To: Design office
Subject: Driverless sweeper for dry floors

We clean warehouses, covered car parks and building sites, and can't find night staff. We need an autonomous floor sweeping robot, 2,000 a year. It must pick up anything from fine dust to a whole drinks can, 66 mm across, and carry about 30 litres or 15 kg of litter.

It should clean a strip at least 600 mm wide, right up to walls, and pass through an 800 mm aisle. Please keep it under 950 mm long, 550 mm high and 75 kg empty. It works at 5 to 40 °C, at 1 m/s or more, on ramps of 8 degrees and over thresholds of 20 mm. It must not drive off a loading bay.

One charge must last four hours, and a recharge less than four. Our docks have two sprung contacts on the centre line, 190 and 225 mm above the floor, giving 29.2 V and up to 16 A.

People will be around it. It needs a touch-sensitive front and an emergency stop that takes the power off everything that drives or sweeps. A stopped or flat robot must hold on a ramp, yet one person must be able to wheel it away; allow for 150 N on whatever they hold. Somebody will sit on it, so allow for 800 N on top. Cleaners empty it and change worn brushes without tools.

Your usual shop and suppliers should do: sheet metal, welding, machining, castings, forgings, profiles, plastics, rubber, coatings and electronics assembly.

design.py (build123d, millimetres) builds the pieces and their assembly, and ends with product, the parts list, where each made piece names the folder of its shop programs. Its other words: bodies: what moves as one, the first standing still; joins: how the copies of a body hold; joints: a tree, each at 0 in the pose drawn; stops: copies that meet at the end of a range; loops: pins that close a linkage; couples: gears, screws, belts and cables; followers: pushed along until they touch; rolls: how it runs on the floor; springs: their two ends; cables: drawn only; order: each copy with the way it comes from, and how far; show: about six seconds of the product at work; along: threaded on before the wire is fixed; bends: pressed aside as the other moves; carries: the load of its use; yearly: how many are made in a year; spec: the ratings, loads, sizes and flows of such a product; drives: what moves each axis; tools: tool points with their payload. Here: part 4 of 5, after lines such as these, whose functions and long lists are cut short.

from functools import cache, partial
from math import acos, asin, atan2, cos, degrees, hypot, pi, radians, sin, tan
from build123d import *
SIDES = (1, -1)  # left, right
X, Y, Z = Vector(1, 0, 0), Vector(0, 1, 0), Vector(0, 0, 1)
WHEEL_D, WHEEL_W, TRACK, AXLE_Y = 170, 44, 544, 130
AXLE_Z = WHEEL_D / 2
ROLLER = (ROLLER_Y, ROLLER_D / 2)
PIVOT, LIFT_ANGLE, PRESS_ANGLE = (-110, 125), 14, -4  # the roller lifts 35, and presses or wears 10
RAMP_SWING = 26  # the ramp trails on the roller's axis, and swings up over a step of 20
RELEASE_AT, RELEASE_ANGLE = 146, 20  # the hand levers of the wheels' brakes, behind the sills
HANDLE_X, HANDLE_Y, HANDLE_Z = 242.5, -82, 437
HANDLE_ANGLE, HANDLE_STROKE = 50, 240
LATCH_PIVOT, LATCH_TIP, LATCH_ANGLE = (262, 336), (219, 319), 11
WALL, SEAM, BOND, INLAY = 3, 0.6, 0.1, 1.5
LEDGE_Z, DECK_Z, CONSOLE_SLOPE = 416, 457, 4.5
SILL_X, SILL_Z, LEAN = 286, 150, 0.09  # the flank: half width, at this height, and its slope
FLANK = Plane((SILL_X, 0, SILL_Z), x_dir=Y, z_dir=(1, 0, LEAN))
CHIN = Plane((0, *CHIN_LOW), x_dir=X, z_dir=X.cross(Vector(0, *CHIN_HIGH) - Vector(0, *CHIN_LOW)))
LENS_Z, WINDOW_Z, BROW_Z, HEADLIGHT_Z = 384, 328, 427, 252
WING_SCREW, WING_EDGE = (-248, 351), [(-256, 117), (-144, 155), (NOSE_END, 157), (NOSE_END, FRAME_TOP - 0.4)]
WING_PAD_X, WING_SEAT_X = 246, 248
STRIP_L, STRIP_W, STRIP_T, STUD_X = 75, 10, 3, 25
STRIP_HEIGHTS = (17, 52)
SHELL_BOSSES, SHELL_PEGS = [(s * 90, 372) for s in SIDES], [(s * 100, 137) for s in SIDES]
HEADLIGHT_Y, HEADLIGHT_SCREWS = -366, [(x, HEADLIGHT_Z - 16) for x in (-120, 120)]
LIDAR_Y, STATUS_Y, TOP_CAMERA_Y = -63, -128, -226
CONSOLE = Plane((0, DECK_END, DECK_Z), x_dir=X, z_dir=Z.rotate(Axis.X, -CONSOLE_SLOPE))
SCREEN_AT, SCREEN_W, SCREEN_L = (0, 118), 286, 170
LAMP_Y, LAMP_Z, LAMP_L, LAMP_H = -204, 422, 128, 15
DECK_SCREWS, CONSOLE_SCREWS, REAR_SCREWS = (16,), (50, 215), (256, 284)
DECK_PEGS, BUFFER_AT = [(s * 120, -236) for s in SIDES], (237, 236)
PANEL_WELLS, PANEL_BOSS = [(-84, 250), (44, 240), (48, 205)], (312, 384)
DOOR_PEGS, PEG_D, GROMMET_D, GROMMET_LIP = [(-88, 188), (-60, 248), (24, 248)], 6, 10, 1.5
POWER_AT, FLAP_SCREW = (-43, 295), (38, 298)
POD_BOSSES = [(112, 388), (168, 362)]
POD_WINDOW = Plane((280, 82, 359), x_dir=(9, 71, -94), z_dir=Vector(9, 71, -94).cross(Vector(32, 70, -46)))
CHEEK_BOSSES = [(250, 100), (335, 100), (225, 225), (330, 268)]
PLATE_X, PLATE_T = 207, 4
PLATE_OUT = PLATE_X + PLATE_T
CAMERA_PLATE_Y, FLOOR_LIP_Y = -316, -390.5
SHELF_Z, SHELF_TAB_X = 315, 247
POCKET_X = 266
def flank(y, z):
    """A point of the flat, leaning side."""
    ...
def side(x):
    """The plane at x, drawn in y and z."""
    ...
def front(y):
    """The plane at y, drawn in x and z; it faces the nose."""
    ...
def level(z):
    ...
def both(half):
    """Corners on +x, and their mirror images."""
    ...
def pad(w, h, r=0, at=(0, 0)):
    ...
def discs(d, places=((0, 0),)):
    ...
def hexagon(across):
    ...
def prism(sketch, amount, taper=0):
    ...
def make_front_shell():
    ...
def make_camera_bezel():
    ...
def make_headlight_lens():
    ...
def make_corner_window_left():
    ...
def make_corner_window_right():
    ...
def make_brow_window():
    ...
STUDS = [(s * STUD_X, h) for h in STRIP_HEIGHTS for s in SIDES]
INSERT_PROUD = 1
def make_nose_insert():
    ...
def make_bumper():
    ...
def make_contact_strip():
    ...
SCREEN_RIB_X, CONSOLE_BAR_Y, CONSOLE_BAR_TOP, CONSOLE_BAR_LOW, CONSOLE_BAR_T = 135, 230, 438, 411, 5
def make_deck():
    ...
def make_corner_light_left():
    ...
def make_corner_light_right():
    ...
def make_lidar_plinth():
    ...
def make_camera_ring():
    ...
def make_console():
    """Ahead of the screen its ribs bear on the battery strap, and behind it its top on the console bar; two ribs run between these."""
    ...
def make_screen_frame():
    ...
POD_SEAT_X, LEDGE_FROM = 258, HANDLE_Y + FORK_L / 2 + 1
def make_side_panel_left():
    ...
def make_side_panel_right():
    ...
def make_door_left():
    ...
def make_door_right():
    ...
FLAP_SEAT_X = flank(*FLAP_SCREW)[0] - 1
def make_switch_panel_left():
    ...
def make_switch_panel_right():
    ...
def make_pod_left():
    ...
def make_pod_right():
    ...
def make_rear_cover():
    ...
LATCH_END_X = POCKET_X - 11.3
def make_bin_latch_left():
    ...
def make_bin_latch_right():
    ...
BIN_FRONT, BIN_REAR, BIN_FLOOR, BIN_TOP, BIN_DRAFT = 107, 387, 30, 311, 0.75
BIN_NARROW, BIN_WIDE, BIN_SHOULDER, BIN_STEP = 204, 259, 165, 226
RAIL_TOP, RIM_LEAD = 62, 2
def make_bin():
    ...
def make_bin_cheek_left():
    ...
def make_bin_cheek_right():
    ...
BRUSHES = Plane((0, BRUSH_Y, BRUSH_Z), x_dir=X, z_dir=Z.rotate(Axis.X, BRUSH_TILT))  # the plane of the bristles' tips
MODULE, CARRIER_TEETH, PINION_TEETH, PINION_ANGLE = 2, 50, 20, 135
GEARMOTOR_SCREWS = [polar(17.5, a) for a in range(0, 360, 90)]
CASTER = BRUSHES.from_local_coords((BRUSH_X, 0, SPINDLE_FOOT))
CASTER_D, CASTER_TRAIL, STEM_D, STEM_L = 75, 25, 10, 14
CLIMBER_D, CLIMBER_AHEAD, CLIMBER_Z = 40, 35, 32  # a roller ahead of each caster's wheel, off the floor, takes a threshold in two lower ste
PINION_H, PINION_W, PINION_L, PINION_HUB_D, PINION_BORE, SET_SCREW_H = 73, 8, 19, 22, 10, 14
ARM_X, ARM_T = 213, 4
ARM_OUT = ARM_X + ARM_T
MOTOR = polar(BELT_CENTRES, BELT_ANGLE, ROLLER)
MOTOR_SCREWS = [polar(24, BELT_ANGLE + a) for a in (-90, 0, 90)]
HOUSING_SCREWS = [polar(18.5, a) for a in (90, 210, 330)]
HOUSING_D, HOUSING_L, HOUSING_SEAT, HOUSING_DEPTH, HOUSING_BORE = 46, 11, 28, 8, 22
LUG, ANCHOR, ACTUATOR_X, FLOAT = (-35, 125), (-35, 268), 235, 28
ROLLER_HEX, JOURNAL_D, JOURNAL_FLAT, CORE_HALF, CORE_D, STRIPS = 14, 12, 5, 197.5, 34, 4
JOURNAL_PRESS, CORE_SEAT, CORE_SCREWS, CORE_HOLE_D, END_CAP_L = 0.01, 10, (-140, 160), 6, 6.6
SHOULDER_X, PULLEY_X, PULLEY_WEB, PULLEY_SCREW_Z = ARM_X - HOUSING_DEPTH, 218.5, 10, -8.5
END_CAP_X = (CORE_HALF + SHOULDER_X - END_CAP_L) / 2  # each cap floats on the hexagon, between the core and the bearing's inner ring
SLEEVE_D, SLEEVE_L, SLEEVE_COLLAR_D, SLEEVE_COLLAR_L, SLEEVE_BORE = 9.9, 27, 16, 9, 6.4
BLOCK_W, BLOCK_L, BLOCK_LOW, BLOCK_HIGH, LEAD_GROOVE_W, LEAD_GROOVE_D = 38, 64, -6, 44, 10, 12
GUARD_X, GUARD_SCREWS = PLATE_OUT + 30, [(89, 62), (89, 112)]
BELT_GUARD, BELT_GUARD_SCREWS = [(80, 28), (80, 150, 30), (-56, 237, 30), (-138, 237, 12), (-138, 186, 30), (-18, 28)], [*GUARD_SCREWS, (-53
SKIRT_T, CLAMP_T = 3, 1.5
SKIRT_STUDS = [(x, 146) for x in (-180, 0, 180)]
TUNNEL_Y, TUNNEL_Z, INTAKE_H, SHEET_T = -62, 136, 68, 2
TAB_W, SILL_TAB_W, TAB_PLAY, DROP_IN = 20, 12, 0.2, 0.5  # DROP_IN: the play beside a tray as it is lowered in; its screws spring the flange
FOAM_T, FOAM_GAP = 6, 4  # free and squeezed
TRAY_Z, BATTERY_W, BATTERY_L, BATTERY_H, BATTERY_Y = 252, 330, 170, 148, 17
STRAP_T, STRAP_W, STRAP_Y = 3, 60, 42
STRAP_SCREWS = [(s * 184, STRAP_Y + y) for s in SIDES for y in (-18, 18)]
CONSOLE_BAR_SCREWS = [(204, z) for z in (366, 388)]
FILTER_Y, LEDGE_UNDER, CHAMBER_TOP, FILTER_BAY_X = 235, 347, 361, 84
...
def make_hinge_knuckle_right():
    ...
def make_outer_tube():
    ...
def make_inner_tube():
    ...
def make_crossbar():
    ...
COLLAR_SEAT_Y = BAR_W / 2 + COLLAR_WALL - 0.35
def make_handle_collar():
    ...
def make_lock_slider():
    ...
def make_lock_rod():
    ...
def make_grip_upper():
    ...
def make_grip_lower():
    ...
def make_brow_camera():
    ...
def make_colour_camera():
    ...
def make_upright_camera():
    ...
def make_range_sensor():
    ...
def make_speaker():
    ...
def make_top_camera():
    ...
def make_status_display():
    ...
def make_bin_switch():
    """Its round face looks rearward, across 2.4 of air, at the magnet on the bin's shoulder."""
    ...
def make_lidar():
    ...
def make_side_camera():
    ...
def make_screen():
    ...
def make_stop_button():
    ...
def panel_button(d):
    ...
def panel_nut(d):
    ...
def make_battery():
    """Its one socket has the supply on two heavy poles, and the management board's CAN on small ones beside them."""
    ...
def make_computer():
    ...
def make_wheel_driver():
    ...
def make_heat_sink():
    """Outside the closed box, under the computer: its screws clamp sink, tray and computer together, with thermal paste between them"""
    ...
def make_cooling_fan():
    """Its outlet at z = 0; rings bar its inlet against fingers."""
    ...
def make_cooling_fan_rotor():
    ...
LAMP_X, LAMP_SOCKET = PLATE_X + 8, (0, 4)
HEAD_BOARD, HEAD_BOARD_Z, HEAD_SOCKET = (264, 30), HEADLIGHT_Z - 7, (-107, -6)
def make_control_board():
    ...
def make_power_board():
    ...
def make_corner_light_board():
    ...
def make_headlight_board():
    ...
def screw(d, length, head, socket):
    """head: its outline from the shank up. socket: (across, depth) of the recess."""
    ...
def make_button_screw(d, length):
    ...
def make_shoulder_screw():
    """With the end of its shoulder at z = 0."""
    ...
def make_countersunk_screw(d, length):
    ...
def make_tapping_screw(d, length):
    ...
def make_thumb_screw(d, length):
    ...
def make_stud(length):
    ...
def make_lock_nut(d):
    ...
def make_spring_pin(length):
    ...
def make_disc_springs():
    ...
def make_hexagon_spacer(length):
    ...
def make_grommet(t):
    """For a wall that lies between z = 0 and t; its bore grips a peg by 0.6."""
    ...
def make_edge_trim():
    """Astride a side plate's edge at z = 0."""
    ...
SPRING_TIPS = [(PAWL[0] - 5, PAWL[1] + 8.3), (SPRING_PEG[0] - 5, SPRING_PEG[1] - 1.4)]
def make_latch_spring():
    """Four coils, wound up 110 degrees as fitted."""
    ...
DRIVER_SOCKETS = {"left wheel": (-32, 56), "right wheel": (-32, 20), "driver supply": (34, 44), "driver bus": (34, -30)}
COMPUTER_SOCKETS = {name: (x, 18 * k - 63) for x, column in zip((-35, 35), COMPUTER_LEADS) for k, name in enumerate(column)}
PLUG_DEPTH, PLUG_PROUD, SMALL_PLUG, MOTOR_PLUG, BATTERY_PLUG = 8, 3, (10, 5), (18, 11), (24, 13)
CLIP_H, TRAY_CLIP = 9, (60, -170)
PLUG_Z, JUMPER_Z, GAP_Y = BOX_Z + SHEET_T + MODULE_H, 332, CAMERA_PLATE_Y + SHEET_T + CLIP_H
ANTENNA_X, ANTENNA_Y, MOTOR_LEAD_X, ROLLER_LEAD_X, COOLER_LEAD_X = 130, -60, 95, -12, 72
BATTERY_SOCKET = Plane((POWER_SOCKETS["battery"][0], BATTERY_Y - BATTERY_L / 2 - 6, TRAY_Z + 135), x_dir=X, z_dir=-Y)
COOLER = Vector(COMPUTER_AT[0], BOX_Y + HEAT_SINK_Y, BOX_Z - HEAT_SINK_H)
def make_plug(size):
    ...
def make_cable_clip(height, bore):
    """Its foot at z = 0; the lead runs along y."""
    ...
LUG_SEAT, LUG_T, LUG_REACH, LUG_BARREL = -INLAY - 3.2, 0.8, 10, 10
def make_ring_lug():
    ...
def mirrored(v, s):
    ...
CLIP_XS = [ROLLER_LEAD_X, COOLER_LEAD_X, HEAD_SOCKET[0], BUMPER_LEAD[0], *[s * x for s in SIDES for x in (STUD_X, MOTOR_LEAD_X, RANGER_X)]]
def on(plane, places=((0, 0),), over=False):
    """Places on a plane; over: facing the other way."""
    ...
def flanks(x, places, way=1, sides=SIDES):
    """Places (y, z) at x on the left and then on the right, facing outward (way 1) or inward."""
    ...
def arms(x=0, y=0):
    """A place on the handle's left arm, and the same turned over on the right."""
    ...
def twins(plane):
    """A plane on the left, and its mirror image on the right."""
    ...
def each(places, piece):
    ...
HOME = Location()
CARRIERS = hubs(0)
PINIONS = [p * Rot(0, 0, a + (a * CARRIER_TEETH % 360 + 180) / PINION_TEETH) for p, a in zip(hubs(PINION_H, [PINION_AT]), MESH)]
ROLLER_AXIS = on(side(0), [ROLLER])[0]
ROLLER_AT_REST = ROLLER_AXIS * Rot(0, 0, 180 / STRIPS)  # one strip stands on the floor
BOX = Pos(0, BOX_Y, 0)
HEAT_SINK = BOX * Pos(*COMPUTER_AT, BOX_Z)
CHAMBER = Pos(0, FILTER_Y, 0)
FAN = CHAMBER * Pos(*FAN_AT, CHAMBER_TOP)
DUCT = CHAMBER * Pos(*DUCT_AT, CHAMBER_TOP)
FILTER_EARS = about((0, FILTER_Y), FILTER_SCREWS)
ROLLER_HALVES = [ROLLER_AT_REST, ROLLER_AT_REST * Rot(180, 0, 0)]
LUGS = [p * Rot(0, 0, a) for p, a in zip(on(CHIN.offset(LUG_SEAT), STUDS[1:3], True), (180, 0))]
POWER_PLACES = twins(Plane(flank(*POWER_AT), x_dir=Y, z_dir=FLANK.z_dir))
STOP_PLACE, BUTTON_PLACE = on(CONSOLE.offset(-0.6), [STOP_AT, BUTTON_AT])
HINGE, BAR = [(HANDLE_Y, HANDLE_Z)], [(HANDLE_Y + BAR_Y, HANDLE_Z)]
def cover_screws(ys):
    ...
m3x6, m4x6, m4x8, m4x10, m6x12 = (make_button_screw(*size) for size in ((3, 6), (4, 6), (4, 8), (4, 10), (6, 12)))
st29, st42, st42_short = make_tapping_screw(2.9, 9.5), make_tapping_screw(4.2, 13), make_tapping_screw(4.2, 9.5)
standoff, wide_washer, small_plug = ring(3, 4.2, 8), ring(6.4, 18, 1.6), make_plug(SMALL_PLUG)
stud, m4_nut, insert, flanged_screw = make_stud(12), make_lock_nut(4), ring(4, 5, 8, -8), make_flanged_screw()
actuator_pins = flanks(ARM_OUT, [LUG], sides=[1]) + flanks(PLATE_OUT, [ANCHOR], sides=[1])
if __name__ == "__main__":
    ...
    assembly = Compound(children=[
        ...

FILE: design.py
        *each(flanks(ARM_OUT - 0.12, about(ROLLER, HOUSING_SCREWS)), make_countersunk_screw(4, 12)),  # Housing screw
        *each(flanks(SHOULDER_X, [ROLLER]), ring(JOURNAL_D, 17.1, HOUSING_DEPTH)),  # Roller bearing inner ring
        *each(flanks(SHOULDER_X, [ROLLER]), ring(17.7, HOUSING_SEAT, HOUSING_DEPTH)),  # Roller bearing outer ring
        ROLLER_AT_REST * make_roller_shaft(),  # Roller shaft-1
        *each(ROLLER_HALVES, make_roller_core()),  # Roller core
        *each([p * q for p in ROLLER_HALVES for q in on(front(CORE_SEAT), [(0, z) for z in CORE_SCREWS], True)], make_thumb_screw(5, 16)),  # Core screw
        *each([ROLLER_AT_REST * Rot(0, 0, 360 * (k + 0.5) / STRIPS) for k in range(STRIPS)], make_strip_brush()),  # Strip brush
        *each([p * Pos(0, 0, END_CAP_X) for p in ROLLER_HALVES], make_roller_end_cap()),  # Roller end cap
        ROLLER_AXIS * Pos(0, 0, -PULLEY_X) * make_pulley_spacer(),  # Pulley spacer-1
        ROLLER_AT_REST * Pos(0, 0, -PULLEY_X) * make_roller_pulley(),  # Roller pulley-1
        flanks(PULLEY_X + PULLEY_WEB, [ROLLER])[1] * wide_washer,  # Pulley washer-1

        flanks(PULLEY_X + PULLEY_WEB + 1.6, [ROLLER])[1] * m6x12,  # Pulley screw-1
        on(side(-ARM_X), [MOTOR])[0] * make_roller_motor(),  # Roller motor-1
        on(side(-ARM_X), [MOTOR])[0] * make_roller_motor_shaft(),  # Roller motor shaft-1
        *each(flanks(ARM_OUT, about(MOTOR, MOTOR_SCREWS), sides=[-1]), m4x10),  # Roller motor screw
        on(side(-PULLEY_X), [MOTOR])[0] * make_motor_pulley(),  # Motor pulley-1
        on(side(-PULLEY_X), [MOTOR])[0] * Pos(8, 0, PULLEY_SCREW_Z) * Rot(0, 90, 0) * screw(4, 5, [(2, 0)], (2, 1.9)),  # Pulley set screw-1
        side(-PULLEY_X - 1).location * make_belt(),  # Belt-1
        *each(actuator_pins, make_actuator_sleeve()),  # Actuator sleeve
        Pos(ACTUATOR_X, *ANCHOR) * make_lift_actuator(),  # Lift actuator-1
        Pos(ACTUATOR_X, *LUG) * make_lift_actuator_rod(),  # Lift actuator rod-1
        *each([p * Pos(0, 0, SLEEVE_L) for p in actuator_pins], wide_washer),  # Actuator washer
        *each([flanks(x, [at], -1)[0] for x, at in ((ARM_X, LUG), (PLATE_X, ANCHOR))], make_button_screw(6, 40)),  # Actuator screw
        *each([p * Pos(0, 0, SLEEVE_L + 1.6) for p in actuator_pins], make_lock_nut(6)),  # Actuator nut
        side(GUARD_X).location * make_arm_guard_left(),  # Arm guard left-1
        HOME * make_arm_guard_right(),  # Arm guard right-1
        *each(flanks(PLATE_OUT + CLAMP_T, GUARD_SCREWS, sides=[1]), m4x6),  # Guard screw
        *each(flanks(PLATE_OUT + WALL, BELT_GUARD_SCREWS, sides=[-1]), flanged_screw),  # Belt guard screw

        Pos(0, 0, SHELF_Z - FOAM_T) * make_bin_seal(),  # Bin seal-1
        CHAMBER * make_air_chamber(),  # Air chamber-1
        *each(on(level(LEDGE_UNDER), FILTER_EARS, True), insert),  # Filter insert
        *each([CHAMBER * p for p in on(level(CHAMBER_Z + WALL), CHAMBER_STUDS)], m4_nut),  # Chamber nut
        *each([CHAMBER * p for p in on(level(SHELF_Z), CHAMBER_STUDS)], stud),  # Chamber stud
        CHAMBER * Pos(0, 0, FILTER_TOP) * make_filter_frame(),  # Filter frame-1
        *each(on(level(FILTER_TOP - WALL), both([(FILTER_BAY_X, FILTER_Y)])), make_filter_pleats()),  # Filter pleats
        CHAMBER * Pos(0, 0, FILTER_TOP) * make_filter_gasket(),  # Filter gasket-1
        *each(on(level(FILTER_TOP - WALL - FILTER_BOSS_L), FILTER_EARS, True), make_thumb_screw(4, 30)),  # Filter thumb screw
        FAN * make_blower(),  # Blower-1
        FAN * make_blower_impeller(),  # Blower impeller-1
        *each([FAN * p for p in on(level(WALL), FAN_SCREWS)], st42),  # Blower screw
        DUCT * make_exhaust_duct(),  # Exhaust duct-1
        *each([DUCT * p for p in on(level(WALL), DUCT_SCREWS)], st42),  # Duct screw
        front(CONSOLE_BAR_Y).location * make_console_bar(),  # Console bar-1
        *each(flanks(PLATE_OUT, CONSOLE_BAR_SCREWS), m4x10),  # Console bar screw
        HOME * make_bin(),  # Bin-1
        HOME * make_bin_cheek_left(),  # Bin cheek left-1
        HOME * make_bin_cheek_right(),  # Bin cheek right-1
        *each([p for s in SIDES for y, z in CHEEK_BOSSES for p in flanks(BIN_WIDE - WALL - (BIN_TOP - z + 2) * tan(radians(BIN_DRAFT)), [(y, z)], -1, [s])], st42),  # Cheek screw
        MAGNET_SEAT.location * ring(4, 16, 6),  # Bin magnet-1
        on(MAGNET_SEAT.offset(-WALL), over=True)[0] * flanged_screw,  # Magnet screw-1
        flanks(PLATE_OUT, [BIN_SWITCH_AT])[0] * make_bin_switch(),  # Bin sensor-1
        *each(flanks(PLATE_X, about(BIN_SWITCH_AT, [(0, -9), (0, 9)]), -1, [1]), make_button_screw(3, 8)),  # Bin sensor screw

        on(front(CAMERA_PLATE_Y), [(0, BROW_Z)])[0] * make_brow_camera(),  # Brow camera-1
        on(front(CAMERA_PLATE_Y), [(0, LENS_Z)])[0] * make_colour_camera(),  # Colour camera-1
        on(front(CAMERA_PLATE_Y), [(0, WINDOW_Z)])[0] * make_upright_camera(),  # Upright camera-1
        *each([p.location for p in RANGERS], make_range_sensor()),  # Range sensor
        *each([q for p in RANGERS for q in on(p.offset(-SHEET_T), sensor_screws(RANGE_SENSOR), True)], m3x6),  # Ranger screw
        on(front(CAMERA_PLATE_Y), [SPEAKER_AT])[0] * make_speaker(),  # Speaker-1
        *each(on(front(CAMERA_PLATE_Y + SHEET_T), sensor_screws(NOSE_SENSORS), True), m3x6),  # Camera screw
        *each(on(front(CAMERA_PLATE_Y + SHEET_T), [(x, 291) for x in CLIP_XS], True) + on(level(BOX_Z), [TRAY_CLIP], True), make_cable_clip(CLIP_H, 6.2)),  # Lead clip
        *each(flanks(PLATE_OUT, [(AXLE_Y, 170)]), make_cable_clip(LEAD_GROOVE_D / 2, 7.2)),  # Motor lead clip
        *each([Pos(s * (PLATE_X + PLATE_T / 2), y, z - h / 2) for s in SIDES for _, h, (y, z) in PLATE_WINDOWS], make_edge_trim()),  # Edge trim
        HOME * make_front_shell(),  # Front shell-1
        HOME * make_camera_bezel(),  # Camera bezel-1
        HOME * make_brow_window(),  # Brow window-1
        HOME * make_headlight_lens(),  # Headlight lens-1
        HOME * make_corner_window_left(),  # Corner window left-1
        HOME * make_corner_window_right(),  # Corner window right-1
        CHIN.location * make_nose_insert(),  # Nose insert-1
        *each(on(CHIN.offset(INSERT_PROUD), [(0, h) for h in STRIP_HEIGHTS]), make_charging_strip()),  # Charging strip
        *each(on(CHIN.offset(INSERT_PROUD + STRIP_T), STUDS, True), make_stud(16)),  # Strip stud
        *each(on(CHIN.offset(-INLAY), STUDS, True), prism(hexagon(7) - discs(4), 3.2)),  # Strip nut
        *each(LUGS, make_ring_lug()),  # Ring lug
        *each([p * Pos(0, 0, LUG_T) for p in LUGS], m4_nut),  # Lug nut
        on(front(HEADLIGHT_Y + BOARD_T), [(0, HEAD_BOARD_Z)])[0] * make_headlight_board(),  # Headlight board-1
        *each(on(front(HEADLIGHT_Y + BOARD_T), HEADLIGHT_SCREWS, True), st29),  # Headlight screw
        *each(on(front(CAMERA_PLATE_Y + SHEET_T), SHELL_BOSSES, True), st42),  # Upper shell screw
        *each(flanks(PLATE_OUT, [WING_SCREW]), make_hexagon_spacer(WING_PAD_X - PLATE_OUT)),  # Wing spacer
        *each(flanks(WING_SEAT_X, [WING_SCREW]), m4x8),  # Wing screw
        *each(on(front(FLOOR_LIP_Y + PLATE_T), SHELL_PEGS), make_grommet(PLATE_T)),  # Shell grommet
        HOME * make_contact_strip(),  # Bumper tape switch-1
        HOME * make_bumper(),  # Bumper-1

        HOME * make_side_panel_left(),  # Side panel left-1
        HOME * make_side_panel_right(),  # Side panel right-1
        *each(flanks(PLATE_OUT + WALL, PANEL_WELLS), flanged_screw),  # Panel screw
        *each(flanks(SHELF_TAB_X - SHEET_T, [PANEL_BOSS], -1), st42),  # Panel tail screw
        HOME * make_pod_left(),  # Pod left-1
        HOME * make_pod_right(),  # Pod right-1
        *each(twins(POD_WINDOW), make_pod_window()),  # Pod window
        *each(twins(POD_WINDOW.offset(-2.5)), make_side_camera()),  # Side camera
        *each(flanks(POD_SEAT_X, POD_BOSSES, -1), make_tapping_screw(2.9, 16)),  # Pod screw
        HOME * make_bin_latch_left(),  # Bin latch left-1
        HOME * make_bin_latch_right(),  # Bin latch right-1
        *each([side(s * (POCKET_X - 7)).location for s in SIDES], make_latch_spring()),  # Latch spring
        *each(flanks(LATCH_END_X, [LATCH_PIVOT], -1), ring(4.3, 20, 1)),  # Latch washer
        *each(flanks(LATCH_END_X - 1, [LATCH_PIVOT], -1), st42),  # Latch screw
        HOME * make_switch_panel_left(),  # Switch panel left-1
        HOME * make_switch_panel_right(),  # Switch panel right-1
        *each(flanks(FLAP_SEAT_X, [FLAP_SCREW]), st29),  # Switch panel screw
        POWER_PLACES[0] * panel_button(19),  # Power switch-1
        POWER_PLACES[1] * panel_button(19),  # Charging socket-1
        *each([p * Pos(0, 0, -2 * WALL) for p in POWER_PLACES], panel_nut(19)),  # Switch nut
        *each([twins(Plane(Vector(flank(*p)) - X * 2 * WALL * hypot(1, LEAN), x_dir=Y, z_dir=FLANK.z_dir))[k] for k in (0, 1) for p in DOOR_PEGS], make_grommet(WALL - GROMMET_LIP)),  # Door grommet
        HOME * make_door_left(),  # Door left-1
        HOME * make_door_right(),  # Door right-1

        BOX * Pos(0, 0, BOX_Z) * make_electronics_tray(),  # Electronics tray-1
        *each([BOX * Rot(0, 0, 90 - 90 * s) * side(PLATE_X - DROP_IN - SHEET_T - FOAM_T).location for s in SIDES], make_box_seal()),  # Box seal
        *each([BOX * p for p in on(level(BOX_Z), STANDOFFS)], standoff),  # Board standoff
        *each([BOX * p for p in on(level(BOX_Z), LID_SCREWS, True)], turned([(2, -0.9), (2.7, -0.9), (2.7, 0), (3.95, 0), (3.95, 2), (2, 2)])),  # Lid nut
        BOX * Pos(*CONTROL_AT, BOARD_Z) * make_control_board(),  # Control board-1
        BOX * Pos(*POWER_BOARD_AT, BOARD_Z) * make_power_board(),  # Power board-1
        *each([BOX * p for p in on(level(BOARD_Z + BOARD_T), STANDOFFS)], m3x6),  # Board screw
        BOX * Pos(*COMPUTER_AT, BOX_Z + SHEET_T) * make_computer(),  # Computer-1
        BOX * Pos(*DRIVER_AT, BOX_Z + SHEET_T) * make_wheel_driver(),  # Wheel driver-1
        *each([BOX * p for p in on(level(BOX_Z), about(DRIVER_AT, MODULE_SCREWS) + about(COMPUTER_AT, COMPUTER_SCREWS), True)], m3x6),  # Module screw
        HEAT_SINK * make_heat_sink(),  # Heat sink-1
        *each([HEAT_SINK * p for p in on(level(-HEAT_SINK_BASE), HEAT_SINK_SCREWS, True)], make_button_screw(3, 12)),  # Heat sink screw
        Pos(COOLER) * make_cooling_fan(),  # Cooling fan-1
        Pos(COOLER) * make_cooling_fan_rotor(),  # Cooling fan rotor-1
        *each([HEAT_SINK * p for p in on(level(-HEAT_SINK_H - COOLER_H), COOLER_SCREWS, True)], make_button_screw(3, 30)),  # Cooling fan screw
        *each([BOX * p for p in on(level(PLUG_Z), about(COMPUTER_AT, COMPUTER_SOCKETS.values()))], small_plug),  # Computer plug
        *each([BOX * p for p in on(level(PLUG_Z), about(DRIVER_AT, DRIVER_SOCKETS.values()))], make_plug(MOTOR_PLUG)),  # Driver plug
        BATTERY_SOCKET.location * make_plug(BATTERY_PLUG),  # Main plug-1
        *each(flanks(PLATE_X - DROP_IN - SHEET_T, BOX_SCREWS, -1), m4x6),  # Tray screw
        BOX * Pos(0, 0, BOX_TOP) * make_electronics_lid(),  # Electronics lid-1
        BOX * Pos(0, 0, BOX_TOP + CLAMP_T) * make_cable_seal(),  # Cable seal-1
        *each([BOX * p for p in on(level(BOX_Z + SHEET_T + CLAMP_T), LID_SCREWS)], m4x6),  # Lid screw
        Pos(0, BATTERY_Y, TRAY_Z) * make_battery(),  # Battery-1
        Pos(0, STRAP_Y, TRAY_Z + BATTERY_H + FOAM_GAP) * make_battery_strap(),  # Battery strap-1
        Pos(0, STRAP_Y, TRAY_Z + BATTERY_H + FOAM_GAP - FOAM_T) * make_battery_pad(),  # Battery pad-1
        *each(on(level(TRAY_Z + STRAP_T), STRAP_SCREWS), m4x8),  # Strap screw
        Pos(0, 0, BRIDGE_Z) * make_sensor_bridge(),  # Sensor bridge-1
        Pos(0, LIDAR_Y, BRIDGE_Z + SHEET_T) * make_lidar(),  # Lidar-1
        Pos(0, STATUS_Y, BRIDGE_Z + SHEET_T) * make_status_display(),  # Status display-1
        Pos(0, TOP_CAMERA_Y, BRIDGE_Z + SHEET_T) * make_top_camera(),  # Top camera-1
        *each(on(level(BRIDGE_Z), sensor_screws(DECK_SENSORS), True), m3x6),  # Sensor screw
        *each(flanks(PLATE_X - DROP_IN - SHEET_T, BRIDGE_SCREWS, -1), m4x6),  # Bridge screw
        *each(on(level(BRIDGE_Z), DECK_PEGS), make_grommet(SHEET_T)),  # Deck grommet
        *each([Plane((s * LAMP_X, LAMP_Y, LAMP_BOARD_Z), x_dir=Y * s, z_dir=X * s).location for s in SIDES], make_corner_light_board()),  # Corner light board
        *each(flanks(LAMP_X + BOARD_T, LAMP_SCREWS), m3x6),  # Lamp screw

        HOME * make_rear_cover(),  # Rear cover-1
        *each(cover_screws(REAR_SCREWS), flanged_screw),  # Rear cover screw
        *each(on(level(LEDGE_Z), both([BUFFER_AT])), turned([(0, 0), (5, 0), (4.5, 6), (0, 6)])),  # Handle buffer
        HOME * make_deck(),  # Deck-1
        Pos(0, 0, DECK_Z - WALL - DECK_GASKET_T) * make_deck_gasket(),  # Deck gasket-1
        HOME * make_corner_light_left(),  # Corner light left-1
        HOME * make_corner_light_right(),  # Corner light right-1
        *each(on(level(DECK_Z - WALL), both([(ANTENNA_X, ANTENNA_Y)]), True), prism(pad(80, 20, 2), 1)),  # Antenna
        Pos(0, 0, DECK_Z) * make_lidar_plinth(),  # Lidar plinth-1
        Pos(0, TOP_CAMERA_Y, DECK_Z) * make_camera_ring(),  # Camera ring-1
        Pos(0, TOP_CAMERA_Y, DECK_Z) * prism(discs(32), 2),  # Top window-1
        *each(cover_screws(DECK_SCREWS), flanged_screw),  # Deck screw
        HOME * make_console(),  # Console-1
        on(CONSOLE, [SCREEN_AT])[0] * make_screen(),  # Screen-1
        on(CONSOLE, [SCREEN_AT])[0] * make_screen_frame(),  # Screen frame-1
        STOP_PLACE * ring(22.3, 40, 1.5),  # Stop button collar-1
        STOP_PLACE * Pos(0, 0, 1.5) * make_stop_button(),  # Emergency stop button-1
        STOP_PLACE * Pos(0, 0, 0.6 - WALL) * panel_nut(22),  # Stop button nut-1
        BUTTON_PLACE * panel_button(16),  # Start button-1
        BUTTON_PLACE * Pos(0, 0, 0.6 - WALL) * panel_nut(16),  # Start button nut-1
        *each(cover_screws(CONSOLE_SCREWS), flanged_screw),  # Console screw

        *each([Pos(s * HANDLE_X, HANDLE_Y, HANDLE_Z) * Rot(0, 0, 90 - 90 * s) for s in SIDES], make_hinge_fork()),  # Hinge fork
        *each(flanks(PLATE_X, about(HINGE[0], FORK_SCREWS), -1), make_button_screw(6, 16)),  # Fork screw
        Pos(HANDLE_X, *HINGE[0]) * make_hinge_knuckle_left(),  # Hinge knuckle left-1
        Pos(-HANDLE_X, *HINGE[0]) * make_hinge_knuckle_right(),  # Hinge knuckle right-1
        *each(flanks(HANDLE_X + FORK_IN, HINGE), ring(8.2, 30, HINGE_WASHER_T)),  # Friction washer
        *each(flanks(HANDLE_X + KNUCKLE_OUT, HINGE), ring(8.4, 25, HINGE_WASHER_T)),  # Hinge washer
        *each(flanks(HANDLE_X + KNUCKLE_OUT + HINGE_WASHER_T, HINGE), make_disc_springs()),  # Hinge disc spring
        *each(flanks(HANDLE_X + FORK_IN, HINGE), make_shoulder_screw()),  # Hinge bolt
        *each(arms(), make_outer_tube()),  # Outer tube
        *each(on(level(HANDLE_Z - TUBE_H / 2), both([(HANDLE_X, HANDLE_Y + KNUCKLE_PIN_Y)])), make_spring_pin(TUBE_H)),  # Knuckle pin
        *each(arms(y=BAR_Y), make_handle_collar()),  # Handle collar
        Pos(0, *BAR[0]) * make_crossbar(),  # Crossbar-1
        *each(on(front(BAR[0][0] + COLLAR_SEAT_Y), both([(COLLAR_SCREW_X, HANDLE_Z)]), True), make_tapping_screw(2.9, 6.5)),  # Collar screw
        *each(arms(SLIDER_FROM - HANDLE_X, BAR_Y), make_lock_slider()),  # Lock slider
        *each(flanks(0, BAR), make_lock_rod()),  # Lock rod
        *each(on(level(HANDLE_Z - 17.5), both([(SLIDER_PIN_X, BAR[0][0])])), make_spring_pin(35)),  # Slider pin
        flanks(-ROD_FROM, BAR)[0] * ring(7, 9, 2 * ROD_FROM),  # Lock spring-1
        *each(arms(), make_inner_tube()),  # Inner tube
        *each(flanks(HANDLE_X + COLLAR_W / 2, [(HANDLE_Y + STOP_PIN_Y, HANDLE_Z)], -1), make_spring_pin(8)),  # Stop pin
        Pos(0, *HINGE[0]) * make_grip_upper(),  # Grip upper-1
        Pos(0, *HINGE[0]) * Rot(0, 180, 0) * make_grip_lower(),  # Grip lower-1
        *each(on(level(HANDLE_Z - GRIP_H), both([(HANDLE_X, HANDLE_Y + GRIP_SCREW_Y)]), True), st42_short),  # Grip screw
    ])


# ---------------------------------------------------------------- The product

CHARCOAL, BLACK, LIME, SMOKED, OPAL, FRAME_PAINT = "#2b2d32 plastic", "#1b1c1f plastic", "#c3dc3c plastic", "#0b0c0e plastic", "#d5d8dc plastic", "#202124 paint"
UP, DOWN, FORE, AFT = [0, 0, 1], [0, 0, -1], [0, -1, 0], [0, 1, 0]
LEFT, RIGHT = [1, 0, 0], [-1, 0, 0]
BRUSH_UP, BRUSH_DOWN = list(BRUSHES.z_dir), list(-BRUSHES.z_dir)
HANDS = [("left", 1, 1), ("right", 2, -1)]  # name, number of its copies, side


def made(material, finish, *names, **more):
    return {name: {"folder": name.lower().replace(" ", "_"), "material": material, "finish": finish, **more} for name in names}


def bought(what, *names, **more):
    return {name: {"bought": what, **more} for name in names}


def unit(what, *parts):
    """The parts of one bought unit: (name, finish, grams, threads)."""
    return {name: {"bought": what, "finish": finish, "grams": grams, **({"threads": threads[0]} if threads else {})} for name, finish, grams, *threads in parts}


def handed(*names):
    return [f"{name} {hand}" for name in names for hand in ("left", "right")]


def female(d, pitch, places, depth):
    return [{"male": False, "d": d, "pitch": pitch, "from": [*p, 0], "to": [*p, depth]} for p in places]


def male(d, pitch, length):
    return [{"male": True, "d": d, "pitch": pitch, "from": [0, 0, 0], "to": [0, 0, length]}]


def spacer_threads(length):
    return [*male(4, 0.7, -PLATE_T), {"male": False, "d": 4, "pitch": 0.7, "from": [0, 0, length - 10], "to": [0, 0, length]}]


def module(name, what, grams, finish=SMOKED):
    x, y = SENSORS.get(name, (0, (0, 9)))[1]
    return unit(what, (name, finish, grams, female(3, 0.5, [(x, y), (-x, -y)], 6)))


def copies(name, count, batch=1):
    return [f"{name}-{(batch - 1) * count + k + 1}" for k in range(count)]


def put(what, way=None, travel=30, count=1, batch=1):
    return {"put": copies(what, count, batch) if isinstance(what, str) else what, **({"from": list(way), "travel": travel} if way else {})}


def put_sides(name, count=1, travel=30, way=1):
    """Half of the copies from the left and half from the right; way -1: from inside."""
    return [put(name, X * s * way, travel, count, k) for _, k, s in HANDS]


def group(name, way, travel, *steps, **more):
    return [{"group": name, "steps": list(steps)}, {**put([f"@{name}"], way, travel), **more}]


def rings(name, k):
    return [f"{name} bearing inner ring-{k}", f"{name} bearing outer ring-{k}"]


def hinge(name, base, at, axis, moves=None, **more):
    return {"name": name, "type": "hinge", "on": base, "moves": moves or name, "at": list(at), "axis": list(axis), **more}


def slide(name, base, at, axis, end, moves=None, start=0, **more):
    return {**hinge(name, base, at, axis, moves, **more), "type": "slide", "range": [start, end]}


PIECES = {
    **made("mild steel S235", FRAME_PAINT, *handed("Side plate"), "Arm guard left", "Front floor", "Camera plate", "Roller tunnel", "Rear sill", "Battery tray", "Filter shelf", "Panel bracket",
           "Ranger bracket", "Cross clamp strip", "Side clamp strip", "Drive arm", "Idler arm"),
    **made("mild steel S235", "zinc steel", "Battery strap", "Console bar", "Sensor bridge", "Axle cap"),
    **made("free-cutting steel 11SMnPb30", "zinc steel", "Brush spindle", "Cross shaft", "Roller shaft", "Actuator sleeve", "Pulley spacer", "Lock rod"),
    **made("steel C45", "blackened steel", "Brush pinion"),
    **made("stainless steel 304", "stainless steel", "Lock spring"),
    **made("brass C260", "nickel", "Charging strip"),
    **made("aluminium 5052-H32", "aluminium", "Electronics tray", "Electronics lid"),
    **made("aluminium 6061-T6", "aluminium", "Axle block", "Bearing housing", "Bearing spacer"),
    **made("aluminium 6063-T6", "#3a3b3f anodised aluminium", "Hinge fork", "Outer tube", "Inner tube", "Crossbar"),
    **made("aluminium 6063-T6", "aluminium", "Ramp", "Heat sink"),
    **made("aluminium A380", "#34363b paint", *handed("Hinge knuckle")),
    **made("PC-ABS", CHARCOAL, "Front shell", "Rear cover", "Camera bezel", *handed("Side panel", "Door", "Switch panel", "Pod", "Bin cheek")),
    **made("PC-ABS", "#333438 plastic", "Deck", "Console", "Camera ring", "Grip upper", "Grip lower"),
    **made("PC-ABS", BLACK, "Lidar plinth", "Screen frame"),
    **made("PC-ABS V0", "#2a2b2f plastic", "Nose insert"),
    **made("ABS", "#b4b7bf plastic", "Wheel cap"),
    **made("ABS", BLACK, "Filter frame", "Air chamber", "Exhaust duct", "Arm guard right"),
    **made("PC", SMOKED, "Brow window", *handed("Corner window")),
    **made("PC", OPAL, *handed("Corner light")),
    **made("PC", "#9a9ca1 plastic", "Headlight lens"),
    **made("acrylic", SMOKED, "Pod window"),
    **made("PP", CHARCOAL, "Bin", "Brush ring"),
    **made("PP", BLACK, "Hub cover", "Roller core"),
    **made("PA6-GF30", CHARCOAL, "Handle collar"),
    **made("PA6-GF30", LIME, "Lock slider", *handed("Bin latch")),
    **made("acetal (POM)", BLACK, "Brush carrier", "Pivot bush", "Bin rail", "Roller end cap", *handed("Ramp hanger")),
    **made("TPU", "#2e3138 rubber", "Ramp lip"),
    **made("rubber NBR", "#2e3138 rubber", "Bumper", "Front skirt", "Side skirt", "Cable seal"),
    **made("foam", "black foam", "Bin seal", "Filter gasket", "Deck gasket", "Battery pad", "Box seal"),
    **made("FR4", "green", "Control board", "Power board", "Headlight board", "Corner light board"),
    **unit("brushless hub servo motor 24 V 150 W, 7 N m, 170 x 44 tyre, sealed bearings, 1024-line encoder, spring-applied brake 8 N m with latching hand release and its switch",
           ("Hub motor stator", "steel", 1800), ("Hub motor rotor", "#4a4b4f paint", 1100), ("Tyre", "#66676b rubber", 400), ("Brake release lever", "#d8281c paint", 60)),
    **unit("brushless planetary gear motor 24 V 50 W, 10:1, 300 rpm, 1.3 N m, with Hall encoder and CAN driver",
           ("Brush gearmotor", "steel", 620, female(4, 0.7, GEARMOTOR_SCREWS, 9)), ("Brush gearmotor shaft", "steel", 70)),
    **unit("brushless motor 24 V 120 W, 2100 rpm, 0.55 N m, with Hall encoder and CAN driver",
           ("Roller motor", "black paint", 1250, female(4, 0.7, MOTOR_SCREWS, 9)), ("Roller motor shaft", "steel", 65)),
    **unit("linear actuator 24 V 12 W 300 N, self-locking lead screw, slotted rod eye, with limit switches, Hall encoder and suppression", ("Lift actuator", "aluminium", 380), ("Lift actuator rod", "steel", 70)),
    **unit("centrifugal blower with brushless motor 24 V 60 W, 3000 rpm, Hall encoder and CAN driver", ("Blower", BLACK, 420), ("Blower impeller", "grey plastic", 180)),
    **unit("axial fan 60 x 25 with brushless motor 24 V 2 W, 4500 rpm, IP55, with finger guard", ("Cooling fan", BLACK, 50), ("Cooling fan rotor", BLACK, 20)),
    **unit("step-climbing swivel castor 75 x 25 with leading roller 40 x 25, polyurethane, 70 kg, M10 stem", ("Caster stem", "zinc steel", 90, male(STEM_D, 1.5, STEM_L)),
           ("Caster fork", "zinc steel", 230), ("Caster wheel", "grey rubber", 120), ("Caster climbing roller", "grey rubber", 40)),
    **unit("LiFePO4 battery pack 25.6 V 45 Ah with BMS protection, thermistor, 60 A fuse and coulomb counter on isolated CAN", ("Battery", "#2b4f8f plastic", 11000)),
    **unit("vision computer module 24 V 25 W, cooled through its base, with neural accelerator, inertial sensor, Wi-Fi and 4G",
           ("Computer", "aluminium", 520, female(3, 0.5, COMPUTER_SCREWS + HEAT_SINK_SCREWS, 6))),
    **unit("two-channel servo driver 24 V, 2 x 15 A, 30 A peak, two brake outputs, CAN", ("Wheel driver", "black paint", 450, female(3, 0.5, MODULE_SCREWS, 6))),
    **module("Lidar", "360 degree lidar 5 V 2 W", 150),
    **module("Brow camera", "stereo depth camera, USB 5 V 2.5 W", 80),
    **module("Colour camera", "wide-angle colour camera, USB 5 V 1 W", 40),
    **module("Upright camera", "time-of-flight depth camera, USB 5 V 2 W", 50),
    **module("Top camera", "infrared navigation camera, USB 5 V 1 W", 40),

    **module("Range sensor", "laser range and drop sensor, USB 5 V 0.5 W", 25),
    **module("Speaker", "boxed speaker 4 ohm 3 W", 50),
    **module("Status display", "LED matrix display, USB 5 V 1 W", 40, "#8fc4ff plastic"),
    **module("Bin sensor", "magnetic reed switch, normally open, 30 V 0.5 A, on at 8 mm and off at 15", 25),
    **unit("pot magnet 16 x 6, tapped M4", ("Bin magnet", "nickel", 8, female(4, 0.7, [(0, 0)], 6))),
    **unit("slim stereo depth camera, USB 5 V 2 W", ("Side camera", SMOKED, 30)),
    **unit("10.1 inch touch screen module, USB-C 5 V 5 W", ("Screen", "#4b4f55 plastic", 620)),
    **unit("emergency stop button 22 mm, latching, 2 NC, 24 V 3 A", ("Emergency stop button", "#d8281c plastic", 45, male(22, 1, -14))),
    **unit("yellow collar for a 22 mm stop button", ("Stop button collar", "#e8b83a plastic", 2)),
    **unit("push button 16 mm, 24 V 2 A", ("Start button", BLACK, 15, male(16, 1, -14))),
    **unit("latching push switch 19 mm, 24 V 5 A", ("Power switch", "stainless steel", 25, male(19, 1, -14))),
    **unit("capped charging socket 19 mm, 2 poles, 30 V 20 A, with a 2 A break contact that the plug opens", ("Charging socket", BLACK, 25, male(19, 1, -14))),
    **{name: piece for d, nut in ((22, "Stop button nut"), (16, "Start button nut"), (19, "Switch nut")) for name, piece in unit(f"panel nut M{d}x1", (nut, "nickel", 5, female(d, 1, [(0, 0)], -3))).items()},
    **bought("keyed cable plug, 8 poles, 3 A", "Computer plug", material="PA6", finish=BLACK, grams=3),
    **bought("keyed cable plug, 3 poles of 30 A and 10 signal poles", "Driver plug", material="PA6", finish="#e8b83a plastic", grams=6),
    **bought("keyed cable plug, 2 poles of 60 A and 4 signal poles", "Main plug", material="PA6", finish="#e8b83a plastic", grams=10),
    **bought("self-adhesive flat antenna 80 x 20, Wi-Fi and 4G", "Antenna", finish=BLACK, grams=3),
    **bought("self-adhesive cable clip, 6 mm", "Lead clip", material="PA6", finish=OPAL, grams=1),
    **bought("self-adhesive cable clip, 7 mm", "Motor lead clip", material="PA6", finish=OPAL, grams=1),
    **unit("tape switch 12 x 1.4 x 640, 24 V, with 8k2 end resistor", ("Bumper tape switch", "black rubber", 20)),
    **bought("disc brush 376 mm, two rows of nylon bristles on a three-hole plate", "Side bristles", material="nylon bristles", finish="#1a1d24 plastic", grams=320, flexible=True),
    **bought("strip brush 395 x 73, nylon bristles", "Strip brush", material="nylon bristles", finish=BLACK, grams=85),
    **bought("pleated polyester filter pack 138 x 190 x 22, wire-backed, ends potted", "Filter pleats", finish="white fabric", grams=60),
    **bought("timing belt HTD 475-5M-15", "Belt", finish="black rubber", grams=30),
    **bought("timing pulley HTD 44-5M-15, 12 mm D bore", "Roller pulley", finish="aluminium", grams=110),
    **bought("timing pulley HTD 14-5M-15, flanged, 8 mm bore", "Motor pulley", finish="aluminium", grams=15,
             threads=[{"male": False, "d": 4, "pitch": 0.7, "from": [4, 0, PULLEY_SCREW_Z], "to": [8.5, 0, PULLEY_SCREW_Z]}]),
    **bought("optical window 32 x 2", "Top window", material="acrylic", finish=SMOKED, grams=2),
    **bought("rubber grommet 5.4 x 10 for a 1.5 mm wall", "Door grommet", material="rubber", finish="black rubber", grams=1),
    **bought("rubber grommet 5.4 x 10 for a 2 mm wall", "Deck grommet", material="rubber", finish="black rubber", grams=1),
    **bought("rubber grommet 5.4 x 10 for a 4 mm wall", "Shell grommet", material="rubber", finish="black rubber", grams=1),
    **bought("self-adhesive grommet strip for a 4 mm edge, 110 long", "Edge trim", material="rubber", finish="black rubber", grams=3),
    **bought("angled crimp ring terminal M4, 2.5 mm2", "Ring lug", material="copper", finish="nickel", grams=2),
    **bought("hexagon spacer M4 x 35, male and female", "Wing spacer", finish="zinc steel", grams=11, threads=spacer_threads(35)),
    **bought("self-adhesive rubber buffer 10 x 6", "Handle buffer", material="rubber", finish="black rubber", grams=1),
    **bought("torsion spring 1 x 18, stainless", "Latch spring", material="stainless spring steel 301", finish="stainless steel", grams=2, flexible=True),
    **bought("fibre friction washer 8.2 x 30 x 1.2", "Friction washer", finish=BLACK, grams=1),
    **bought("penny washer 8.4 x 25 x 1.2", "Hinge washer", finish="blackened steel", grams=4),
    **bought("two disc springs 23 x 8.2 x 0.8, nested, 1400 N as fitted", "Hinge disc spring", material="spring steel", finish="blackened steel", grams=5),
    **bought("circlip DIN 471 25 x 1.2", "Spindle circlip", material="spring steel", finish="blackened steel", grams=2, flexible=True),
    **bought("wide washer ISO 7093 M6", "Arm washer", "Pulley washer", "Actuator washer", finish="zinc steel", grams=3),
    **bought("penny washer 4.3 x 20 x 1", "Latch washer", finish="zinc steel", grams=2),
    **bought("knurled and slotted thumb screw DIN 465 M4x12", "Brush thumb screw", finish="zinc steel", grams=8, threads=male(4, 0.7, -12)),
    **bought("knurled and slotted thumb screw DIN 465 M4x30", "Filter thumb screw", finish="zinc steel", grams=10, threads=male(4, 0.7, -30)),
    **bought("knurled and slotted thumb screw DIN 465 M5x16, with nylon patch", "Core screw", finish="zinc steel", grams=16, threads=male(5, 0.8, -16)),
    **unit("sealed ball bearing 6805-2RS, 25 x 37 x 7", ("Brush bearing inner ring", "steel", 8), ("Brush bearing outer ring", "steel", 14)),
    **unit("sealed ball bearing 6001-2RS, 12 x 28 x 8", ("Roller bearing inner ring", "steel", 7), ("Roller bearing outer ring", "steel", 15)),
    # Liquid thread locker cracks PC-ABS, so screws that bear on plastic have a nylon patch: 0.6 N m for the flanged ones, 0.3 N m for those in the wings.
    **bought("flanged button screw ISO 7380-2 M4x8, with nylon patch", "Hub cover screw", "Panel screw", "Rear cover screw", "Deck screw", "Console screw", "Belt guard screw", "Magnet screw",
             finish="blackened steel", grams=1.5, threads=male(4, 0.7, -8)),
    **bought("button screw ISO 7380-1 M4x8, with nylon patch", "Wing screw", finish="blackened steel", grams=1.2, threads=male(4, 0.7, -8)),
    # Metal on metal, machine screws, set screws and the casters' stems go in with medium thread locker, which the joins leave out
    **bought("ISO7380 M3x6", "Camera screw", "Ranger screw", "Board screw", "Module screw", "Sensor screw", "Lamp screw"),
    **bought("ISO7380 M3x8", "Bin sensor screw"),
    **bought("ISO7380 M3x12", "Heat sink screw"),
    **bought("ISO7380 M3x30", "Cooling fan screw"),
    **bought("ISO7380 M4x6", "Guard screw", "Tray screw", "Lid screw", "Bridge screw", finish="blackened steel"),
    **bought("ISO7380 M4x8", "Rail screw", "Strap screw", "Side skirt screw", finish="blackened steel"),
    **bought("ISO7380 M4x10", "Gearmotor screw", "Roller motor screw", "Console bar screw", finish="blackened steel"),
    **bought("ISO7380 M6x12", "Arm screw", "Pulley screw"),
    **bought("ISO7380 M6x16", "Axle block screw", "Axle cap screw", "Fork screw"),
    **bought("ISO7380 M6x40", "Actuator screw"),
    **bought("ISO4762 M6x10", "Spindle screw"),
    **bought("shoulder screw ISO 7379 8 x 20, M6", "Hinge bolt", finish="blackened steel", grams=15, threads=male(6, 1, -HINGE_THREAD_L)),
    **bought("ISO10642 M4x12", "Housing screw"),
    **bought("ISO4026 M4x5", "Pulley set screw"),
    **bought("ISO4026 M5x6", "Pinion set screw"),
    **bought("TAPPING 4.2x13", "Blower screw", "Duct screw", "Cheek screw", "Upper shell screw", "Panel tail screw", "Latch screw", "Ramp screw"),
    **bought("TAPPING 4.2x9.5", "Grip screw"),
    **bought("TAPPING 2.9x6.5", "Collar screw"),
    **bought("TAPPING 2.9x9.5", "Headlight screw", "Switch panel screw"),
    **bought("TAPPING 2.9x16", "Pod screw"),
    **bought("STANDOFF M3x8", "Lamp standoff", "Board standoff"),
    **bought("CLINCH M4", "Lid nut"),
    **bought("STUD M4x12", "Skirt stud", "Chamber stud"),
    **bought("STUD M4x16", "Strip stud"),
    **bought("ISO4032 M4", "Strip nut"),
    **bought("ISO10511 M4", "Skirt nut", "Chamber nut", "Lug nut"),
    **bought("ISO7040 M6", "Actuator nut"),
    **bought("INSERT M4x8", "Filter insert", "Carrier insert"),
    **bought("coiled spring pin ISO 8750 4x8", "Stop pin", material="spring steel", finish="blackened steel", grams=0.5),
    **bought("coiled spring pin ISO 8750 4x14", "Ramp pin", material="spring steel", finish="blackened steel", grams=1),
    **bought("coiled spring pin ISO 8750 4x35", "Slider pin", material="spring steel", finish="blackened steel", grams=1),
    **bought("coiled spring pin ISO 8750 4x30", "Knuckle pin", material="spring steel", finish="blackened steel", grams=2),
}

BODIES = {
    "frame": ["Side plate left-1"],
    "swing frame": ["Cross shaft-1", "Drive arm-1", "Idler arm-1", "Roller motor-1", "Belt-1", "Actuator sleeve-1", "Actuator washer-1", "Actuator screw-1", "Actuator nut-1", *copies("Arm washer", 2), *copies("Arm screw", 2),
                    *copies("Bearing housing", 2), *copies("Ramp pin", 2), *copies("Housing screw", 6), *copies("Roller bearing outer ring", 2), *copies("Roller motor screw", 3)],
    "roller": ["Roller shaft-1", "Roller pulley-1", "Pulley spacer-1", "Pulley washer-1", "Pulley screw-1", *copies("Roller core", 2), *copies("Core screw", 4), *copies("Strip brush", STRIPS),
               *copies("Roller end cap", 2), *copies("Roller bearing inner ring", 2)],
    "roller rotor": ["Roller motor shaft-1", "Motor pulley-1", "Pulley set screw-1"],
    "ramp": ["Ramp-1", "Ramp lip-1", "Ramp hanger left-1", "Ramp hanger right-1", *copies("Ramp screw", 4)],
    "actuator": ["Lift actuator-1"],
    "actuator rod": ["Lift actuator rod-1"],
    "fan": ["Blower impeller-1"],
    "cooling fan": ["Cooling fan rotor-1"],
    "bin": ["Bin-1", "Bin cheek left-1", "Bin cheek right-1", "Bin magnet-1", "Magnet screw-1", *copies("Cheek screw", 8)],
    "handle": ["Crossbar-1", "Hinge knuckle left-1", "Hinge knuckle right-1", "Lock spring-1", *copies("Outer tube", 2), *copies("Knuckle pin", 2), *copies("Handle collar", 2), *copies("Stop pin", 2),
               *copies("Collar screw", 2), *copies("Friction washer", 2), *copies("Hinge washer", 2)],
    "grip": ["Grip upper-1", "Grip lower-1", *copies("Inner tube", 2), *copies("Grip screw", 2)],
}
LIFT_STROKE, PRESS_STROKE = 18.1, -5.2
JOINTS = [
    hinge("roller lift", "frame", (0, *PIVOT), X, "swing frame", range=[PRESS_ANGLE, LIFT_ANGLE], after={"actuator rod": PRESS_STROKE}),
    hinge("roller", "swing frame", (0, *ROLLER), X),
    hinge("roller rotor", "swing frame", (-ARM_X, *MOTOR), X),
    hinge("ramp", "swing frame", (0, *ROLLER), X, range=[0, RAMP_SWING]),
    hinge("actuator", "frame", (ACTUATOR_X, *ANCHOR), X, range=[-2, 1]),
    slide("actuator rod", "actuator", (ACTUATOR_X, *LUG), Z, LIFT_STROKE, start=PRESS_STROKE, after={"roller lift": LIFT_ANGLE}),
    hinge("fan", "frame", FAN.position, Z),
    hinge("cooling fan", "frame", COOLER - Z * COOLER_H / 2, Z),
    slide("bin", "frame", (0, BIN_REAR, RAIL_TOP), Y, 310, comes_out=True, after={"left latch": LATCH_ANGLE}),
    hinge("handle", "frame", (0, *HINGE[0]), X, range=[0, HANDLE_ANGLE], holds_by=["Friction washer-1", "Hinge fork-1"]),
    slide("handle extension", "handle", (0, *BAR[0]), Y, HANDLE_STROKE, "grip", after={"left slider": SLIDER_STROKE, "right slider": SLIDER_STROKE}, holds_by=["Lock rod-1", "Inner tube-1"]),
]
COUPLES = [{"follows": "roller rotor", "drive": "roller", "between": ["Motor pulley-1", "Roller pulley-1"], "belt": "Belt-1"}]
DRIVES = [
    {"joint": "roller", "by": ["Roller motor-1", "Roller motor shaft-1"], "rated": 1.6, "peak": 4, "speed": 3900},
    {"joint": "roller lift", "by": ["Lift actuator-1", "Lift actuator rod-1"], "rated": 21, "peak": 26, "speed": 5, "brake": True},
    {"joint": "fan", "by": ["Blower-1", "Blower impeller-1"], "rated": 0.18, "peak": 0.3, "speed": 18000},
    {"joint": "cooling fan", "by": ["Cooling fan-1", "Cooling fan rotor-1"], "rated": 0.002, "peak": 0.004, "speed": 27000},
]
STOPS = [
    {"joint": "handle", "at": 0, "between": ["Outer tube-1", "Handle buffer-1"]},
    {"joint": "handle", "at": HANDLE_ANGLE, "between": ["Hinge knuckle left-1", "Hinge fork-1"]},
    *[{"joint": "handle extension", "at": at, "between": ["Inner tube-1", "Stop pin-1"]} for at in (0, HANDLE_STROKE)],
    {"joint": "bin", "at": 0, "between": ["Bin-1", "Roller tunnel-1"]},
    *[{"joint": "ramp", "at": at, "between": ["Ramp hanger left-1", "Ramp pin-1"]} for at in (0, RAMP_SWING)],
]
SPRINGS = [{"copy": "Lock spring-1", "from": ["right slider", [-ROD_FROM, *BAR[0]]], "to": ["left slider", [ROD_FROM, *BAR[0]]]}]
CROSS_PLATES = ["Front floor", "Camera plate", "Roller tunnel", "Rear sill", "Battery tray", "Filter shelf"]
NOSE_PANES = ["Camera bezel-1", "Brow window-1", "Headlight lens-1", "Corner window left-1", "Corner window right-1"]
ROLLER_LEAD_CLIP = f"Lead clip-{len(CLIP_XS) + 1}"
JOINS = [
    *[[pane, "Front shell-1", "glue"] for pane in [*NOSE_PANES, "Nose insert-1", "Bumper-1", "Bumper tape switch-1"]],  # acrylic tape
    *[[f"Strip stud-{k + 1}", f"Charging strip-{k // 2 + 1}", "press"] for k in range(4)],
    *[[name, "Electronics tray-1", "press"] for name in copies("Board standoff", len(STANDOFFS)) + copies("Lid nut", 4)],
    *[[name, "Deck-1", "glue"] for name in ("Corner light left-1", "Corner light right-1", "Lidar plinth-1", "Camera ring-1", "Top window-1", "Deck gasket-1", *copies("Antenna", 2))],
    *[[name, "Camera plate-1", "glue"] for name in copies("Lead clip", len(CLIP_XS))], [ROLLER_LEAD_CLIP, "Electronics tray-1", "glue"],
    ["Screen-1", "Console-1", "glue"], ["Screen frame-1", "Console-1", "glue"],
    ["Bin seal-1", "Filter shelf-1", "glue"], ["Battery pad-1", "Battery strap-1", "glue"],
    *[[name, "Electronics tray-1", "glue"] for name in copies("Box seal", 2)],
    ["Cable seal-1", "Electronics lid-1", "glue"],  # tape that peels and sticks again
    *[[name, "Filter frame-1", "glue"] for name in ("Filter gasket-1", *copies("Filter pleats", 2))],
    *[[name, "Roller tunnel-1", "press"] for name in copies("Skirt stud", len(SKIRT_STUDS))],
    *[[name, "Filter shelf-1", "press"] for name in copies("Chamber stud", len(CHAMBER_STUDS))],
    *[[name, "Front shell-1", "press"] for name in copies("Shell grommet", 2)],  # a push fit, pulled off by hand
    *[[name, "Deck-1", "press"] for name in copies("Deck grommet", 2)],  # a push fit, pulled off by hand
    # The knurled inserts are melted in
    *[[name, "Air chamber-1", "press"] for name in copies("Filter insert", 4)],
    *[[name, f"Brush carrier-{k}", "press"] for k in (1, 2) for name in copies("Carrier insert", 3, k)],
    # The plugs latch in their sockets, and the two for the antennas are coaxial
    ["Main plug-1", "Battery-1", "press"],
    *[[name, "Computer-1", "press"] for name in copies("Computer plug", len(COMPUTER_SOCKETS))],
    *[[name, "Wheel driver-1", "press"] for name in copies("Driver plug", len(DRIVER_SOCKETS))],
    ["Grip upper-1", "Grip lower-1", "weld"],  # ultrasonic
]

for hand, k, s in HANDS:
    hub, pinion, caster = CARRIERS[k - 1].position, PINIONS[k - 1].position, mirrored(CASTER, s)
    BODIES |= {
        f"{hand} wheel": [f"Hub motor rotor-{k}", f"Tyre-{k}", f"Wheel cap-{k}"],
        f"{hand} brake release": [f"Brake release lever-{k}"],
        f"{hand} brush": [f"Brush carrier-{k}", f"Brush ring-{k}", f"Side bristles-{k}", f"Brush bearing outer ring-{k}", f"Brush bearing outer ring-{k + 2}",
                          *copies("Carrier insert", 3, k), *copies("Brush thumb screw", 3, k)],
        f"{hand} pinion": [f"Brush pinion-{k}", f"Brush gearmotor shaft-{k}", f"Pinion set screw-{k}"],
        f"{hand} caster": [f"Caster fork-{k}"],
        f"{hand} caster wheel": [f"Caster wheel-{k}"],
        f"{hand} climbing roller": [f"Caster climbing roller-{k}"],
        f"{hand} latch": [f"Bin latch {hand}-1", f"Latch washer-{k}", f"Latch screw-{k}"],
        f"{hand} slider": [f"Lock slider-{k}", f"Lock rod-{k}", f"Slider pin-{k}"],
    }
    JOINTS += [
        hinge(f"{hand} wheel", "frame", (s * TRACK / 2, AXLE_Y, AXLE_Z), X),
        hinge(f"{hand} brake release", "frame", (s * (PLATE_OUT + BLOCK_W + 1.5), AXLE_Y, AXLE_Z), X, range=[0, RELEASE_ANGLE], holds_by=[f"Brake release lever-{k}", f"Hub motor stator-{k}"]),
        hinge(f"{hand} brush", "frame", hub + BRUSHES.z_dir * PINION_H, BRUSH_UP),
        hinge(f"{hand} pinion", "frame", pinion, BRUSH_UP),
        hinge(f"{hand} caster", "frame", caster, Z),
        hinge(f"{hand} caster wheel", f"{hand} caster", (caster.X, caster.Y + CASTER_TRAIL, CASTER_D / 2), X),
        hinge(f"{hand} climbing roller", f"{hand} caster", (caster.X, caster.Y - CLIMBER_AHEAD, CLIMBER_Z), X),
        hinge(f"{hand} latch", "frame", (s * POCKET_X, *LATCH_PIVOT), -X, range=[0, LATCH_ANGLE]),
        slide(f"{hand} slider", "handle", (s * SLIDER_PIN_X, *BAR[0]), -X * s, SLIDER_STROKE),
    ]
    COUPLES += [{"follows": f"{hand} pinion", "drive": f"{hand} brush", "ratio": -CARRIER_TEETH / PINION_TEETH, "between": [f"Brush pinion-{k}", f"Brush carrier-{k}"]}]
    DRIVES += [
        {"joint": f"{hand} wheel", "by": [f"Hub motor stator-{k}", f"Hub motor rotor-{k}"], "rated": 7, "peak": 18, "speed": 810, "brake": True},
        {"joint": f"{hand} brush", "by": [f"Brush gearmotor-{k}", f"Brush gearmotor shaft-{k}"], "rated": 3, "peak": 6, "speed": 720},
    ]
    STOPS += [{"joint": f"{hand} slider", "at": at, "between": [f"Slider pin-{k}", "Crossbar-1"]} for at in (0, SLIDER_STROKE)]
    STOPS += [{"joint": f"{hand} latch", "at": at, "between": [f"Bin latch {hand}-1", f"Side panel {hand}-1"]} for at in (0, LATCH_ANGLE)]
    SPRINGS += [{"copy": f"Latch spring-{k}", "from": ["frame", [s * (POCKET_X - 7), *SPRING_TIPS[1]]], "to": [f"{hand} latch", [s * (POCKET_X - 7), *SPRING_TIPS[0]]]}]
    JOINS += [
        *[[f"{plate}-1", f"Side plate {hand}-1", "weld"] for plate in CROSS_PLATES],  # MIG stitches
        [f"Panel bracket-{k}", "Filter shelf-1", "weld"], [f"Ranger bracket-{k}", "Camera plate-1", "weld"],
        *[[f"{washer}-{k}", f"Hinge knuckle {hand}-1", "glue"] for washer in ("Friction washer", "Hinge washer")],
        *[[name, f"Side plate {hand}-1", "press"] for name in copies("Lamp standoff", 2, k)],
        *[[name, f"Side plate {hand}-1", "glue"] for name in copies("Edge trim", 2, k)],
        *[[f"Brush bearing outer ring-{n}", f"Brush carrier-{k}", "press"] for n in (k, k + 2)],
        *[[name, f"Door {hand}-1", "press"] for name in copies("Door grommet", 3, k)],  # a push fit, pulled off by hand
        [f"Roller bearing inner ring-{k}", "Roller shaft-1", "press"],
        [f"Slider pin-{k}", f"Lock rod-{k}", "press"], [f"Slider pin-{k}", f"Lock slider-{k}", "press"],
        [f"Knuckle pin-{k}", f"Hinge knuckle {hand}-1", "press"], [f"Knuckle pin-{k}", f"Outer tube-{k}", "press"],
        [f"Stop pin-{k}", f"Handle collar-{k}", "press"], [f"Stop pin-{k}", f"Outer tube-{k}", "press"],
        [f"Ramp pin-{k}", "Idler arm-1" if s > 0 else "Drive arm-1", "press"],
        [f"Wheel cap-{k}", f"Hub motor rotor-{k}", "glue"], [f"Pod window-{k}", f"Pod {hand}-1", "glue"], [f"Side camera-{k}", f"Pod {hand}-1", "glue"],
        [f"Handle buffer-{k}", "Console-1", "glue"], [f"Motor lead clip-{k}", f"Side plate {hand}-1", "glue"],
    ]


def brush_steps(k):
    return [
        *group(f"carrier {k}", BRUSH_DOWN, 80, put([f"Brush carrier-{k}"]), put("Carrier insert", BRUSH_DOWN, 20, 3, k),
               put(rings("Brush", k), BRUSH_DOWN, 40), put([f"Bearing spacer-{k}"], BRUSH_UP), put(rings("Brush", k + 2), BRUSH_UP)),
        put([f"Spindle circlip-{k}"], BRUSH_DOWN, 40), put([f"Hub cover-{k}"], BRUSH_DOWN, 80), put("Hub cover screw", BRUSH_DOWN, 70, 3, k),
        put([f"Caster stem-{k}", f"Caster fork-{k}", f"Caster wheel-{k}", f"Caster climbing roller-{k}"], DOWN, 70),
    ]


def panel_steps(hand, k, s):
    out, inward, face, window = X * s, -X * s, mirrored(FLANK.z_dir, s), mirrored(POD_WINDOW.z_dir, s)
    return [
        *group(f"{hand} flank", out, 120, put(f"Side panel {hand}"),
               *group(f"{hand} pod", out, 60, put(f"Pod {hand}"), put([f"Pod window-{k}"], window), put([f"Side camera-{k}"], inward, 50)),
               put("Pod screw", inward, 30, 2, k), put("Door grommet", face, 20, 3, k),
               put(f"Bin latch {hand}", out, 50), put([f"Latch spring-{k}"], inward), put([f"Latch washer-{k}"], inward), put([f"Latch screw-{k}"], inward),
               put(f"Switch panel {hand}", out), put([f"Switch panel screw-{k}"], out), put("Power switch" if s > 0 else "Charging socket", face, 40), put([f"Switch nut-{k}"], -face, 40)),
        put("Panel screw", out, 90, 3, k), put([f"Panel tail screw-{k}"], inward), put(f"Door {hand}", out),
    ]


ORDER = [
    put("Side plate left"), *group("tunnel", RIGHT, 30, put("Roller tunnel"), put("Skirt stud", AFT, 20, 3)), put("Rear sill", RIGHT), put("Battery tray", RIGHT),
    put("Side plate right", RIGHT), put("Front floor", BRUSH_DOWN), put("Camera plate", FORE), put("Ranger bracket", FORE, 30, 2),
    *group("shelf", AFT, 260, put("Filter shelf"), put("Chamber stud", DOWN, 20, 6)), put("Panel bracket", UP, 30, 2),
    *put_sides("Hinge fork"), *put_sides("Fork screw", 2, way=-1), put("Shell grommet", FORE, 20, 2), *put_sides("Wing spacer"),
    *put_sides("Lamp standoff", 2, 20, -1), *put_sides("Pivot bush"), *put_sides("Bin rail"), *put_sides("Rail screw", 2),
    put("Bin sensor", LEFT), put("Bin sensor screw", RIGHT, 20, 2),
    put("Front skirt", FORE), put("Cross clamp strip", FORE), put("Skirt nut", FORE, 20, 3),
    put([f"{name}-1" for name in NOSE_SENSORS], FORE), put("Camera screw", AFT, 15, 8),
    put("Range sensor", RANGERS[0].z_dir, 30, 2), put("Ranger screw", -RANGERS[0].z_dir, 15, 4),
    put("Lead clip", AFT, 20, len(CLIP_XS)), *put_sides("Motor lead clip"),
